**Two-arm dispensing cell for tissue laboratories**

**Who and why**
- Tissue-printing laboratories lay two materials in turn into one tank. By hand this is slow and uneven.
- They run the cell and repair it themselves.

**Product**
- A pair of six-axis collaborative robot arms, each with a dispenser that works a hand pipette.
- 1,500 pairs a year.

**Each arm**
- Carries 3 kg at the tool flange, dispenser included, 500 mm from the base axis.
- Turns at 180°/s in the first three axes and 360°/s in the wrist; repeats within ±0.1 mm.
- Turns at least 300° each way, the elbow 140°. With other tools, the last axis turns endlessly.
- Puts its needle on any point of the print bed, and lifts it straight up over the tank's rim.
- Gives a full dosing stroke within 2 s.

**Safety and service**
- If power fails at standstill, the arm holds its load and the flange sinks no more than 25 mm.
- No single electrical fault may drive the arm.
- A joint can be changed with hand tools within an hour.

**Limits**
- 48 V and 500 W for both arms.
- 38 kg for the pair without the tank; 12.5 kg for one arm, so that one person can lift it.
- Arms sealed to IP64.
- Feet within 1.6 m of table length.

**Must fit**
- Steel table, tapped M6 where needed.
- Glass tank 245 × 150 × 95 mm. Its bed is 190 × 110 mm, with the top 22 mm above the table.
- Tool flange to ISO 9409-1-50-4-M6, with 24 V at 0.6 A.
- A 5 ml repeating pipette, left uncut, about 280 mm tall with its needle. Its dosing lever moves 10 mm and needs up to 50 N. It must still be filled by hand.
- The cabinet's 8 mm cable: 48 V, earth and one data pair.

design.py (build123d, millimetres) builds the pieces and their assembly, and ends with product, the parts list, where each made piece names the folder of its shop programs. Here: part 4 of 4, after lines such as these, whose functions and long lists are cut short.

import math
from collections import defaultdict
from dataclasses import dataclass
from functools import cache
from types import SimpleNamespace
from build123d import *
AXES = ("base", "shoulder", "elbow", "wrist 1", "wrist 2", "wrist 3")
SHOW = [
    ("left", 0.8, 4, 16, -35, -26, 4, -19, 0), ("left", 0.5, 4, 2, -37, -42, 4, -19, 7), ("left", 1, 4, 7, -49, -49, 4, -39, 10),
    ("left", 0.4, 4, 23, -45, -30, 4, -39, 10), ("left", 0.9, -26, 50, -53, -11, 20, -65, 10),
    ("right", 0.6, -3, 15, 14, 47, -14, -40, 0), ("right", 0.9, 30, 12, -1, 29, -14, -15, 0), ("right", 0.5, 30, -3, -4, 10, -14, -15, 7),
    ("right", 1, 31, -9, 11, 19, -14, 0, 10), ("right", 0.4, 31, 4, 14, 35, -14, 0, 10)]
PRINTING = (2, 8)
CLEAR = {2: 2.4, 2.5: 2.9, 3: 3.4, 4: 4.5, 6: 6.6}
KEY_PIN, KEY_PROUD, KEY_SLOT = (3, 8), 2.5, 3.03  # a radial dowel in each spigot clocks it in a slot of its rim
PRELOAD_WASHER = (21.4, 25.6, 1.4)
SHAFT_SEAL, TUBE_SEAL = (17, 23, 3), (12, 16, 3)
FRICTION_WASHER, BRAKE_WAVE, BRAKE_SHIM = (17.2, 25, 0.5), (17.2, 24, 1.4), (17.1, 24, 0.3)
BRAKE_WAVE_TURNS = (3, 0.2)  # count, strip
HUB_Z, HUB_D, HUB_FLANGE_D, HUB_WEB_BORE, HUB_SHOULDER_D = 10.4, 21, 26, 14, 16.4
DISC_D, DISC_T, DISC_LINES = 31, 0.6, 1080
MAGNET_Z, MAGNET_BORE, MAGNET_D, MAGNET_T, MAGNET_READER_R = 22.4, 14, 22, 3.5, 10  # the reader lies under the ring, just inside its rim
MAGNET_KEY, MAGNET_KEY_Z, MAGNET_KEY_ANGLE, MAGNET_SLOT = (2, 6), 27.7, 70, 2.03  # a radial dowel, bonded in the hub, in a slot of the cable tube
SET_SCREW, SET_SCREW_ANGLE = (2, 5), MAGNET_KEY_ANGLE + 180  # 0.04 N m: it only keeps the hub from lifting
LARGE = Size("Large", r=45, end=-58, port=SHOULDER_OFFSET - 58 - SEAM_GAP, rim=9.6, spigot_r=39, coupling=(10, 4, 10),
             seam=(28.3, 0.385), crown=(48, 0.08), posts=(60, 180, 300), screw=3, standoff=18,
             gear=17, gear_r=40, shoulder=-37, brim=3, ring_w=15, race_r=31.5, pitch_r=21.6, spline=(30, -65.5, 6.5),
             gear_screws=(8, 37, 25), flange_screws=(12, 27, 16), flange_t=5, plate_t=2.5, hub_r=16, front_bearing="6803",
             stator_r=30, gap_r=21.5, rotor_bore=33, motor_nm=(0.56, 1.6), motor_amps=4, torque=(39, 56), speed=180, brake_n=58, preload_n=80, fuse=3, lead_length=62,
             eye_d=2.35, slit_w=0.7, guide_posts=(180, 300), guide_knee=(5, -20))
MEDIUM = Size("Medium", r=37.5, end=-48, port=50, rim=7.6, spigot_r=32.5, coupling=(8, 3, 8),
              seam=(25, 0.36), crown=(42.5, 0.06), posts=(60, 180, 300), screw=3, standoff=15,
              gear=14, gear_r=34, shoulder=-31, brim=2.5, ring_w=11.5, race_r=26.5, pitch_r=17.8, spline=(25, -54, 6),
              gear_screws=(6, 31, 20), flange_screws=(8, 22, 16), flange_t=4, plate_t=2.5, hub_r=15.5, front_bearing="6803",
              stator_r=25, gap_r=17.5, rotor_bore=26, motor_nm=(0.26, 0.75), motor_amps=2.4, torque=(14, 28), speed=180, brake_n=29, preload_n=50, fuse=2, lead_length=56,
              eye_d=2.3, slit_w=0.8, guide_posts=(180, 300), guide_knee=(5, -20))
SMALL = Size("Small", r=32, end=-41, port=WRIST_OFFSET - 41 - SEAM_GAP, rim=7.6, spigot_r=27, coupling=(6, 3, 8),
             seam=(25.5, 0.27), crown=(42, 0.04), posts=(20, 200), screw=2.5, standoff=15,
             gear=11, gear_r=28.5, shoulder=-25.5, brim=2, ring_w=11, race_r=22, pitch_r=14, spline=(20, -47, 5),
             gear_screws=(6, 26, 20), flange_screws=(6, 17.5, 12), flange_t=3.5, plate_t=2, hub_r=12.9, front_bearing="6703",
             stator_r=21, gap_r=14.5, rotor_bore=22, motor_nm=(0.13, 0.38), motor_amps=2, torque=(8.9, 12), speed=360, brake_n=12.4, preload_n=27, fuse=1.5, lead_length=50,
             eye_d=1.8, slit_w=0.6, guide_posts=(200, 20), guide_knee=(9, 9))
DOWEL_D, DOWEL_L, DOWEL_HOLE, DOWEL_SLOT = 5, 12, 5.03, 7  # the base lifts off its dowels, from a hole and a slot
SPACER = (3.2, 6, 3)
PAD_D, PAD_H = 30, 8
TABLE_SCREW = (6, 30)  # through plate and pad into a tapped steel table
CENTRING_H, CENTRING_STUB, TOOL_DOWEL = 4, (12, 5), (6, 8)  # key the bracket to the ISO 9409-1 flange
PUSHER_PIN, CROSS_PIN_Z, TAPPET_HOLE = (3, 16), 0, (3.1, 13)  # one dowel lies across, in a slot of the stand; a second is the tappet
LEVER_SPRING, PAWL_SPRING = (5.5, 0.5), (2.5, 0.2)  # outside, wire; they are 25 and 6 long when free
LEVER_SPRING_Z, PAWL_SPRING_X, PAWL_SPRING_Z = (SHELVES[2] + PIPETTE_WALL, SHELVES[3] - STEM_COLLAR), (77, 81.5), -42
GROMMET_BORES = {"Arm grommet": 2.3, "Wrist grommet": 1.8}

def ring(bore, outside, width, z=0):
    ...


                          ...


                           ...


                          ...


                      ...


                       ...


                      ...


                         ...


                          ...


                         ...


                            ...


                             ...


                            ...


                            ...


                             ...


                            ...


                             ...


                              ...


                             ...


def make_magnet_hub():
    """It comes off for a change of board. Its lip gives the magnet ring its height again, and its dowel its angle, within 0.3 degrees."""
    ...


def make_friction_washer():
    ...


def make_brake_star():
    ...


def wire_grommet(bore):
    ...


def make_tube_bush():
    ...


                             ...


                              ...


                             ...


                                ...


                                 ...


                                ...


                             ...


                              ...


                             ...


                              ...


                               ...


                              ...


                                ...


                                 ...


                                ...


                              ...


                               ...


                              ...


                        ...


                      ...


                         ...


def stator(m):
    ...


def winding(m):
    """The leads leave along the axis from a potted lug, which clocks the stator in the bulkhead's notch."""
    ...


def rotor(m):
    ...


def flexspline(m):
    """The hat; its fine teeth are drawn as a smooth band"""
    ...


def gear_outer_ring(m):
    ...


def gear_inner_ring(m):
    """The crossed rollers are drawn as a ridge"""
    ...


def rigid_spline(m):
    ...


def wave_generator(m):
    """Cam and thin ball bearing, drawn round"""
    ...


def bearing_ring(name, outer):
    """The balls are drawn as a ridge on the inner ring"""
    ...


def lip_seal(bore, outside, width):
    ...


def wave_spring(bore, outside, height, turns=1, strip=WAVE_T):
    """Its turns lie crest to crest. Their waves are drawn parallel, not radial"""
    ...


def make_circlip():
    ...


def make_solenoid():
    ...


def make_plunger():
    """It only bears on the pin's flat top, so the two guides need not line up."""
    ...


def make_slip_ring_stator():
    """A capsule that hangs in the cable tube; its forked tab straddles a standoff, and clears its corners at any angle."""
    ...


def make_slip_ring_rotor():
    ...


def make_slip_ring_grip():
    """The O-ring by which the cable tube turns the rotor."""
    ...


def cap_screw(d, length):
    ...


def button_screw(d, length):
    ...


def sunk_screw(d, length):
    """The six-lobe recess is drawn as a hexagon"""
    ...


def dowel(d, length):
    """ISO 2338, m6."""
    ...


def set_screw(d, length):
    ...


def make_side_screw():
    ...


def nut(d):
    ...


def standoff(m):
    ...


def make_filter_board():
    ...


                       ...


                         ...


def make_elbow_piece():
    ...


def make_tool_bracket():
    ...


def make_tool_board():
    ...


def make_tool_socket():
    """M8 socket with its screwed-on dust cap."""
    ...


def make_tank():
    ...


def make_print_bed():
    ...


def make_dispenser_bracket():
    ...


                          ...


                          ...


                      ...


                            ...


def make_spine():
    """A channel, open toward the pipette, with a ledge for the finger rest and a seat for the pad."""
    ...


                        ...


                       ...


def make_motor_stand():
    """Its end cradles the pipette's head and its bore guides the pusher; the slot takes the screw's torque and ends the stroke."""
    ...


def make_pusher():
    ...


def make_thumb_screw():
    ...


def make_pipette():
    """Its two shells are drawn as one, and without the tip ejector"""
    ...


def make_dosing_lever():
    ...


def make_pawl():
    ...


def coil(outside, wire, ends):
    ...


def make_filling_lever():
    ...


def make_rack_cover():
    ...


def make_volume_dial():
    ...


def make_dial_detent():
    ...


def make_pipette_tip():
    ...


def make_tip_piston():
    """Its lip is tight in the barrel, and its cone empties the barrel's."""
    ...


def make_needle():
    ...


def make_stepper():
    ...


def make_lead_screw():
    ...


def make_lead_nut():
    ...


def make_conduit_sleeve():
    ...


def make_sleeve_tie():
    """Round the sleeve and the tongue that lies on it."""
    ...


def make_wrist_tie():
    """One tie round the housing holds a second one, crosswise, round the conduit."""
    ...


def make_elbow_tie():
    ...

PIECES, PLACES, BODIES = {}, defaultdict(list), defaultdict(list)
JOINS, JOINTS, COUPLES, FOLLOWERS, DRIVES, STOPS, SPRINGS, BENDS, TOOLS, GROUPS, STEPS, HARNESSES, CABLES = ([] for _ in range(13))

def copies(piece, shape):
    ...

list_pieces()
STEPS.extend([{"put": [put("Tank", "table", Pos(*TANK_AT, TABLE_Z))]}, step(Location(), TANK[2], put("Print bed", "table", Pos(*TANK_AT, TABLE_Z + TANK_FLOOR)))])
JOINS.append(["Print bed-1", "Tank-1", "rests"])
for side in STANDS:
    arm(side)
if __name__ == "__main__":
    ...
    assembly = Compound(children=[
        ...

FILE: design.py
        *copies("Wrist grommet", wire_grommet(GROMMET_BORES["Wrist grommet"])),  # Wrist grommet
        *copies("Filter board", make_filter_board()),  # Filter board
        *copies("Upper tube", make_upper_tube()),  # Upper tube
        *copies("Elbow piece", make_elbow_piece()),  # Elbow piece
        *copies("Forearm tube", make_forearm_tube()),  # Forearm tube
        *copies("Tool bracket", make_tool_bracket()),  # Tool bracket
        *copies("Tool board", make_tool_board()),  # Tool board
        *copies("Tool socket", make_tool_socket()),  # Tool socket
        *copies("Large housing", make_large_housing()),  # Large housing
        *copies("Large cap", make_large_cap()),  # Large cap
        *copies("Large gasket", make_large_gasket()),  # Large gasket
        *copies("Large flat ring", make_large_flat_ring()),  # Large flat ring
        *copies("Large tube ring", make_large_tube_ring()),  # Large tube ring
        *copies("Large slide ring", make_large_slide_ring()),  # Large slide ring
        *copies("Large output flange", make_large_output_flange()),  # Large output flange
        *copies("Large cable tube", make_large_cable_tube()),  # Large cable tube
        *copies("Large motor shaft", make_large_motor_shaft()),  # Large motor shaft
        *copies("Large bearing plate", make_large_bearing_plate()),  # Large bearing plate
        *copies("Large drive board", make_large_drive_board()),  # Large drive board
        *copies("Large wire guide", make_large_wire_guide()),  # Large wire guide
        *copies("Large stator", stator(LARGE)),  # Large stator
        *copies("Large winding", winding(LARGE)),  # Large winding
        *copies("Large rotor", rotor(LARGE)),  # Large rotor
        *copies("Large flexspline", flexspline(LARGE)),  # Large flexspline
        *copies("Large roller bearing outer ring", gear_outer_ring(LARGE)),  # Large roller bearing outer ring
        *copies("Large roller bearing inner ring", gear_inner_ring(LARGE)),  # Large roller bearing inner ring
        *copies("Large rigid spline", rigid_spline(LARGE)),  # Large rigid spline
        *copies("Large wave generator", wave_generator(LARGE)),  # Large wave generator
        *copies("Large standoff", standoff(LARGE)),  # Large standoff
        *copies("Medium housing", make_medium_housing()),  # Medium housing
        *copies("Medium cap", make_medium_cap()),  # Medium cap
        *copies("Medium gasket", make_medium_gasket()),  # Medium gasket
        *copies("Medium flat ring", make_medium_flat_ring()),  # Medium flat ring
        *copies("Medium tube ring", make_medium_tube_ring()),  # Medium tube ring
        *copies("Medium slide ring", make_medium_slide_ring()),  # Medium slide ring
        *copies("Medium output flange", make_medium_output_flange()),  # Medium output flange
        *copies("Medium cable tube", make_medium_cable_tube()),  # Medium cable tube
        *copies("Medium motor shaft", make_medium_motor_shaft()),  # Medium motor shaft
        *copies("Medium bearing plate", make_medium_bearing_plate()),  # Medium bearing plate
        *copies("Medium drive board", make_medium_drive_board()),  # Medium drive board
        *copies("Medium wire guide", make_medium_wire_guide()),  # Medium wire guide
        *copies("Medium stator", stator(MEDIUM)),  # Medium stator
        *copies("Medium winding", winding(MEDIUM)),  # Medium winding
        *copies("Medium rotor", rotor(MEDIUM)),  # Medium rotor
        *copies("Medium flexspline", flexspline(MEDIUM)),  # Medium flexspline
        *copies("Medium roller bearing outer ring", gear_outer_ring(MEDIUM)),  # Medium roller bearing outer ring
        *copies("Medium roller bearing inner ring", gear_inner_ring(MEDIUM)),  # Medium roller bearing inner ring
        *copies("Medium rigid spline", rigid_spline(MEDIUM)),  # Medium rigid spline
        *copies("Medium wave generator", wave_generator(MEDIUM)),  # Medium wave generator
        *copies("Medium standoff", standoff(MEDIUM)),  # Medium standoff
        *copies("Small housing", make_small_housing()),  # Small housing
        *copies("Small cap", make_small_cap()),  # Small cap
        *copies("Small gasket", make_small_gasket()),  # Small gasket
        *copies("Small flat ring", make_small_flat_ring()),  # Small flat ring
        *copies("Small tube ring", make_small_tube_ring()),  # Small tube ring
        *copies("Small slide ring", make_small_slide_ring()),  # Small slide ring
        *copies("Small output flange", make_small_output_flange()),  # Small output flange
        *copies("Small cable tube", make_small_cable_tube()),  # Small cable tube
        *copies("Small motor shaft", make_small_motor_shaft()),  # Small motor shaft
        *copies("Small bearing plate", make_small_bearing_plate()),  # Small bearing plate
        *copies("Small drive board", make_small_drive_board()),  # Small drive board
        *copies("Small wire guide", make_small_wire_guide()),  # Small wire guide
        *copies("Small stator", stator(SMALL)),  # Small stator
        *copies("Small winding", winding(SMALL)),  # Small winding
        *copies("Small rotor", rotor(SMALL)),  # Small rotor
        *copies("Small flexspline", flexspline(SMALL)),  # Small flexspline
        *copies("Small roller bearing outer ring", gear_outer_ring(SMALL)),  # Small roller bearing outer ring
        *copies("Small roller bearing inner ring", gear_inner_ring(SMALL)),  # Small roller bearing inner ring
        *copies("Small rigid spline", rigid_spline(SMALL)),  # Small rigid spline
        *copies("Small wave generator", wave_generator(SMALL)),  # Small wave generator
        *copies("Small standoff", standoff(SMALL)),  # Small standoff
        *copies("Tube bush", make_tube_bush()),  # Tube bush
        *copies("Encoder hub", make_encoder_hub()),  # Encoder hub
        *copies("Magnet hub", make_magnet_hub()),  # Magnet hub
        *copies("Magnet dowel", dowel(*MAGNET_KEY)),  # Magnet dowel
        *copies("Brake star", make_brake_star()),  # Brake star
        *copies("Brake pin", make_brake_pin()),  # Brake pin
        *copies("Brake spring", make_brake_spring()),  # Brake spring
        *copies("Circlip", make_circlip()),  # Circlip
        *copies("Slip ring stator", make_slip_ring_stator()),  # Slip ring stator
        *copies("Slip ring rotor", make_slip_ring_rotor()),  # Slip ring rotor
        *copies("Slip ring grip", make_slip_ring_grip()),  # Slip ring grip
        *copies("Set screw", set_screw(*SET_SCREW)),  # Set screw
        *copies("Brake solenoid", make_solenoid()),  # Brake solenoid
        *copies("Solenoid plunger", make_plunger()),  # Solenoid plunger
        *copies("Bearing 6803 inner ring", bearing_ring("6803", outer=False)),  # Bearing 6803 inner ring
        *copies("Bearing 6803 outer ring", bearing_ring("6803", outer=True)),  # Bearing 6803 outer ring
        *copies("Bearing 6703 inner ring", bearing_ring("6703", outer=False)),  # Bearing 6703 inner ring
        *copies("Bearing 6703 outer ring", bearing_ring("6703", outer=True)),  # Bearing 6703 outer ring
        *copies("Bearing 6701 inner ring", bearing_ring("6701", outer=False)),  # Bearing 6701 inner ring
        *copies("Bearing 6701 outer ring", bearing_ring("6701", outer=True)),  # Bearing 6701 outer ring
        *copies("Shaft seal", lip_seal(*SHAFT_SEAL)),  # Shaft seal
        *copies("Tube seal", lip_seal(*TUBE_SEAL)),  # Tube seal
        *copies("Large preload washer", wave_spring(*PRELOAD_WASHER)),  # Large preload washer
        *copies("Medium preload washer", wave_spring(*PRELOAD_WASHER)),  # Medium preload washer
        *copies("Small preload washer", wave_spring(*PRELOAD_WASHER)),  # Small preload washer
        *copies("Large wave spring", wave_spring(*BRAKE_WAVE, *BRAKE_WAVE_TURNS)),  # Large wave spring
        *copies("Medium wave spring", wave_spring(*BRAKE_WAVE, *BRAKE_WAVE_TURNS)),  # Medium wave spring
        *copies("Small wave spring", wave_spring(*BRAKE_WAVE, *BRAKE_WAVE_TURNS)),  # Small wave spring
        *copies("Friction washer", make_friction_washer()),  # Friction washer
        *copies("Brake shim", ring(*BRAKE_SHIM)),  # Brake shim
        *copies("Encoder disc", ring(HUB_D, DISC_D, DISC_T)),  # Encoder disc
        *copies("Encoder magnet ring", ring(MAGNET_BORE, MAGNET_D, MAGNET_T)),  # Encoder magnet ring
        *copies("Board spacer", ring(*SPACER)),  # Board spacer
        *copies("Table pad", ring(CLEAR[6], PAD_D, PAD_H)),  # Table pad
        *copies("Dispenser bracket", make_dispenser_bracket()),  # Dispenser bracket
        *copies("Spine", make_spine()),  # Spine
        *copies("Front plate", make_front_plate()),  # Front plate
        *copies("Rear plate", make_rear_plate()),  # Rear plate
        *copies("Centring disc", make_centring_disc()),  # Centring disc
        *copies("Tool dowel", dowel(*TOOL_DOWEL)),  # Tool dowel
        *copies("Backing plate", make_backing_plate()),  # Backing plate
        *copies("Clamp pad", make_clamp_pad()),  # Clamp pad
        *copies("Conduit bracket", make_conduit_bracket()),  # Conduit bracket
        *copies("Conduit sleeve", make_conduit_sleeve()),  # Conduit sleeve
        *copies("Sleeve tie", make_sleeve_tie()),  # Sleeve tie
        *copies("Motor stand", make_motor_stand()),  # Motor stand
        *copies("Pusher", make_pusher()),  # Pusher
        *copies("Pusher pin", dowel(*PUSHER_PIN)),  # Pusher pin
        *copies("Thumb screw", make_thumb_screw()),  # Thumb screw
        *copies("Pipette", make_pipette()),  # Pipette
        *copies("Dosing lever", make_dosing_lever()),  # Dosing lever
        *copies("Filling lever", make_filling_lever()),  # Filling lever
        *copies("Volume dial", make_volume_dial()),  # Volume dial
        *copies("Dial detent", make_dial_detent()),  # Dial detent
        *copies("Rack cover", make_rack_cover()),  # Rack cover
        *copies("Pawl", make_pawl()),  # Pawl
        *copies("Lever spring", coil(*LEVER_SPRING, LEVER_SPRING_Z)),  # Lever spring
        *copies("Pawl spring", coil(*PAWL_SPRING, PAWL_SPRING_X)),  # Pawl spring
        *copies("Tip piston", make_tip_piston()),  # Tip piston
        *copies("Pipette tip", make_pipette_tip()),  # Pipette tip
        *copies("Stepper", make_stepper()),  # Stepper
        *copies("Lead screw", make_lead_screw()),  # Lead screw
        *copies("Lead nut", make_lead_nut()),  # Lead nut
        *copies("Side screw", make_side_screw()),  # Side screw
        *copies("Wrist tie", make_wrist_tie()),  # Wrist tie
        *copies("Elbow tie", make_elbow_tie()),  # Elbow tie
        *copies("Tank", make_tank()),  # Tank
        *copies("Print bed", make_print_bed()),  # Print bed
        *copies("Dowel", dowel(DOWEL_D, DOWEL_L)),  # Dowel
        *copies("Coupling dowel", dowel(*KEY_PIN)),  # Coupling dowel
        *copies("Red needle", make_needle()),  # Red needle
        *copies("Blue needle", make_needle()),  # Blue needle
        *copies("Cap screw M2.5x12", cap_screw(2.5, 12)),  # Cap screw M2.5x12
        *copies("Cap screw M2.5x20", cap_screw(2.5, 20)),  # Cap screw M2.5x20
        *copies("Cap screw M3x12", cap_screw(3, 12)),  # Cap screw M3x12
        *copies("Cap screw M3x16", cap_screw(3, 16)),  # Cap screw M3x16
        *copies("Cap screw M3x20", cap_screw(3, 20)),  # Cap screw M3x20
        *copies("Cap screw M3x25", cap_screw(3, 25)),  # Cap screw M3x25
        *copies("Cap screw M4x25", cap_screw(4, 25)),  # Cap screw M4x25
        *copies("Cap screw M6x40", cap_screw(6, 40)),  # Cap screw M6x40
        *copies("Cap screw M6x55", cap_screw(6, 55)),  # Cap screw M6x55
        *copies("Cap screw M6x65", cap_screw(6, 65)),  # Cap screw M6x65
        *copies("Button screw M2.5x6", button_screw(2.5, 6)),  # Button screw M2.5x6
        *copies("Button screw M3x6", button_screw(3, 6)),  # Button screw M3x6
        *copies("Button screw M3x10", button_screw(3, 10)),  # Button screw M3x10
        *copies("Earth screw", button_screw(4, 6)),  # Earth screw
        *copies("Table screw", cap_screw(*TABLE_SCREW)),  # Table screw
        *copies("Coupling screw M4", sunk_screw(*LARGE.coupling[1:])),  # Coupling screw M4
        *copies("Coupling screw M3", sunk_screw(*SMALL.coupling[1:])),  # Coupling screw M3
        *copies("Tool screw", sunk_screw(6, 12)),  # Tool screw
        *copies("Nut M4", nut(4)),  # Nut M4
        *copies("Nut M6", nut(6)),  # Nut M6
    ])

    product = {
        "name": "Pair of six-axis collaborative robot arms with dispensers",
        "yearly": 1500,
        "pieces": PIECES,
        "bodies": BODIES,
        "joins": JOINS,  # glue in the joints is retaining compound; screws in metal take threadlocker
        "joints": JOINTS,
        "stops": STOPS,
        "couples": COUPLES,
        "followers": FOLLOWERS,
        "springs": SPRINGS,
        "bends": BENDS,
        "drives": DRIVES,
        "tools": TOOLS,
        # Each arm's cabinet gives 48 V, 3 A lasting and 5.2 A at most, through the arm cable; the bus sets take it and RS-485 from board to board.
        # Each set has a slow fuse at its start, under the rating of its supply wires and plugs: 4 A on the filter board, then 3, 3, 2, 1.5, 1.5 and 1.5 A on the drive boards.
        # Each drive board makes 12 V, 0.6 A for its gate drivers, and 3.3 V, 0.25 A for its two controllers, their transceivers, the current amplifiers and both encoder readers.
        # Its three half bridges feed the motor leads, and two switches in series pulse the brake solenoid from the 48 V, behind a fuse of its own; solenoid and readers are soldered to it.
        # The second controller checks the first, under a watchdog of its own: it cuts the gate drivers' supply and the brake coil, and tells the cabinet through its own transceiver.
        # Braking energy flows back to the cabinet's absorber, which holds the bus under 52 V and stays on the arm's side of the stop contactor
        # The stop button at the cabinet slows the arm, then cuts the 48 V, and the springs lift the brake pins. The steppers have drivers of their own outside the cell.
        "harnesses": HARNESSES,
        "cables": CABLES,
        "order": GROUPS + STEPS,
        "show": [{"move": {f"{side} {joint}": value for joint, value in zip(AXES + ("dose",), values)}, "seconds": seconds, "steady": k in PRINTING}
                 for k, (side, seconds, *values) in enumerate(SHOW)],
        "stands": False,
        "mounted": [name for name in BODIES["table"] if name.startswith(("Table screw", "Table pad", "Tank"))],  # the screws go into the table and clamp the pads to it; the tank only stands there
        "spec": {"grams": 34200, "volts": 48, "watts": 500},  # two arms of 11 kg; pedestals of 5.4 kg and dispensers of 0.7 kg are estimates
    }
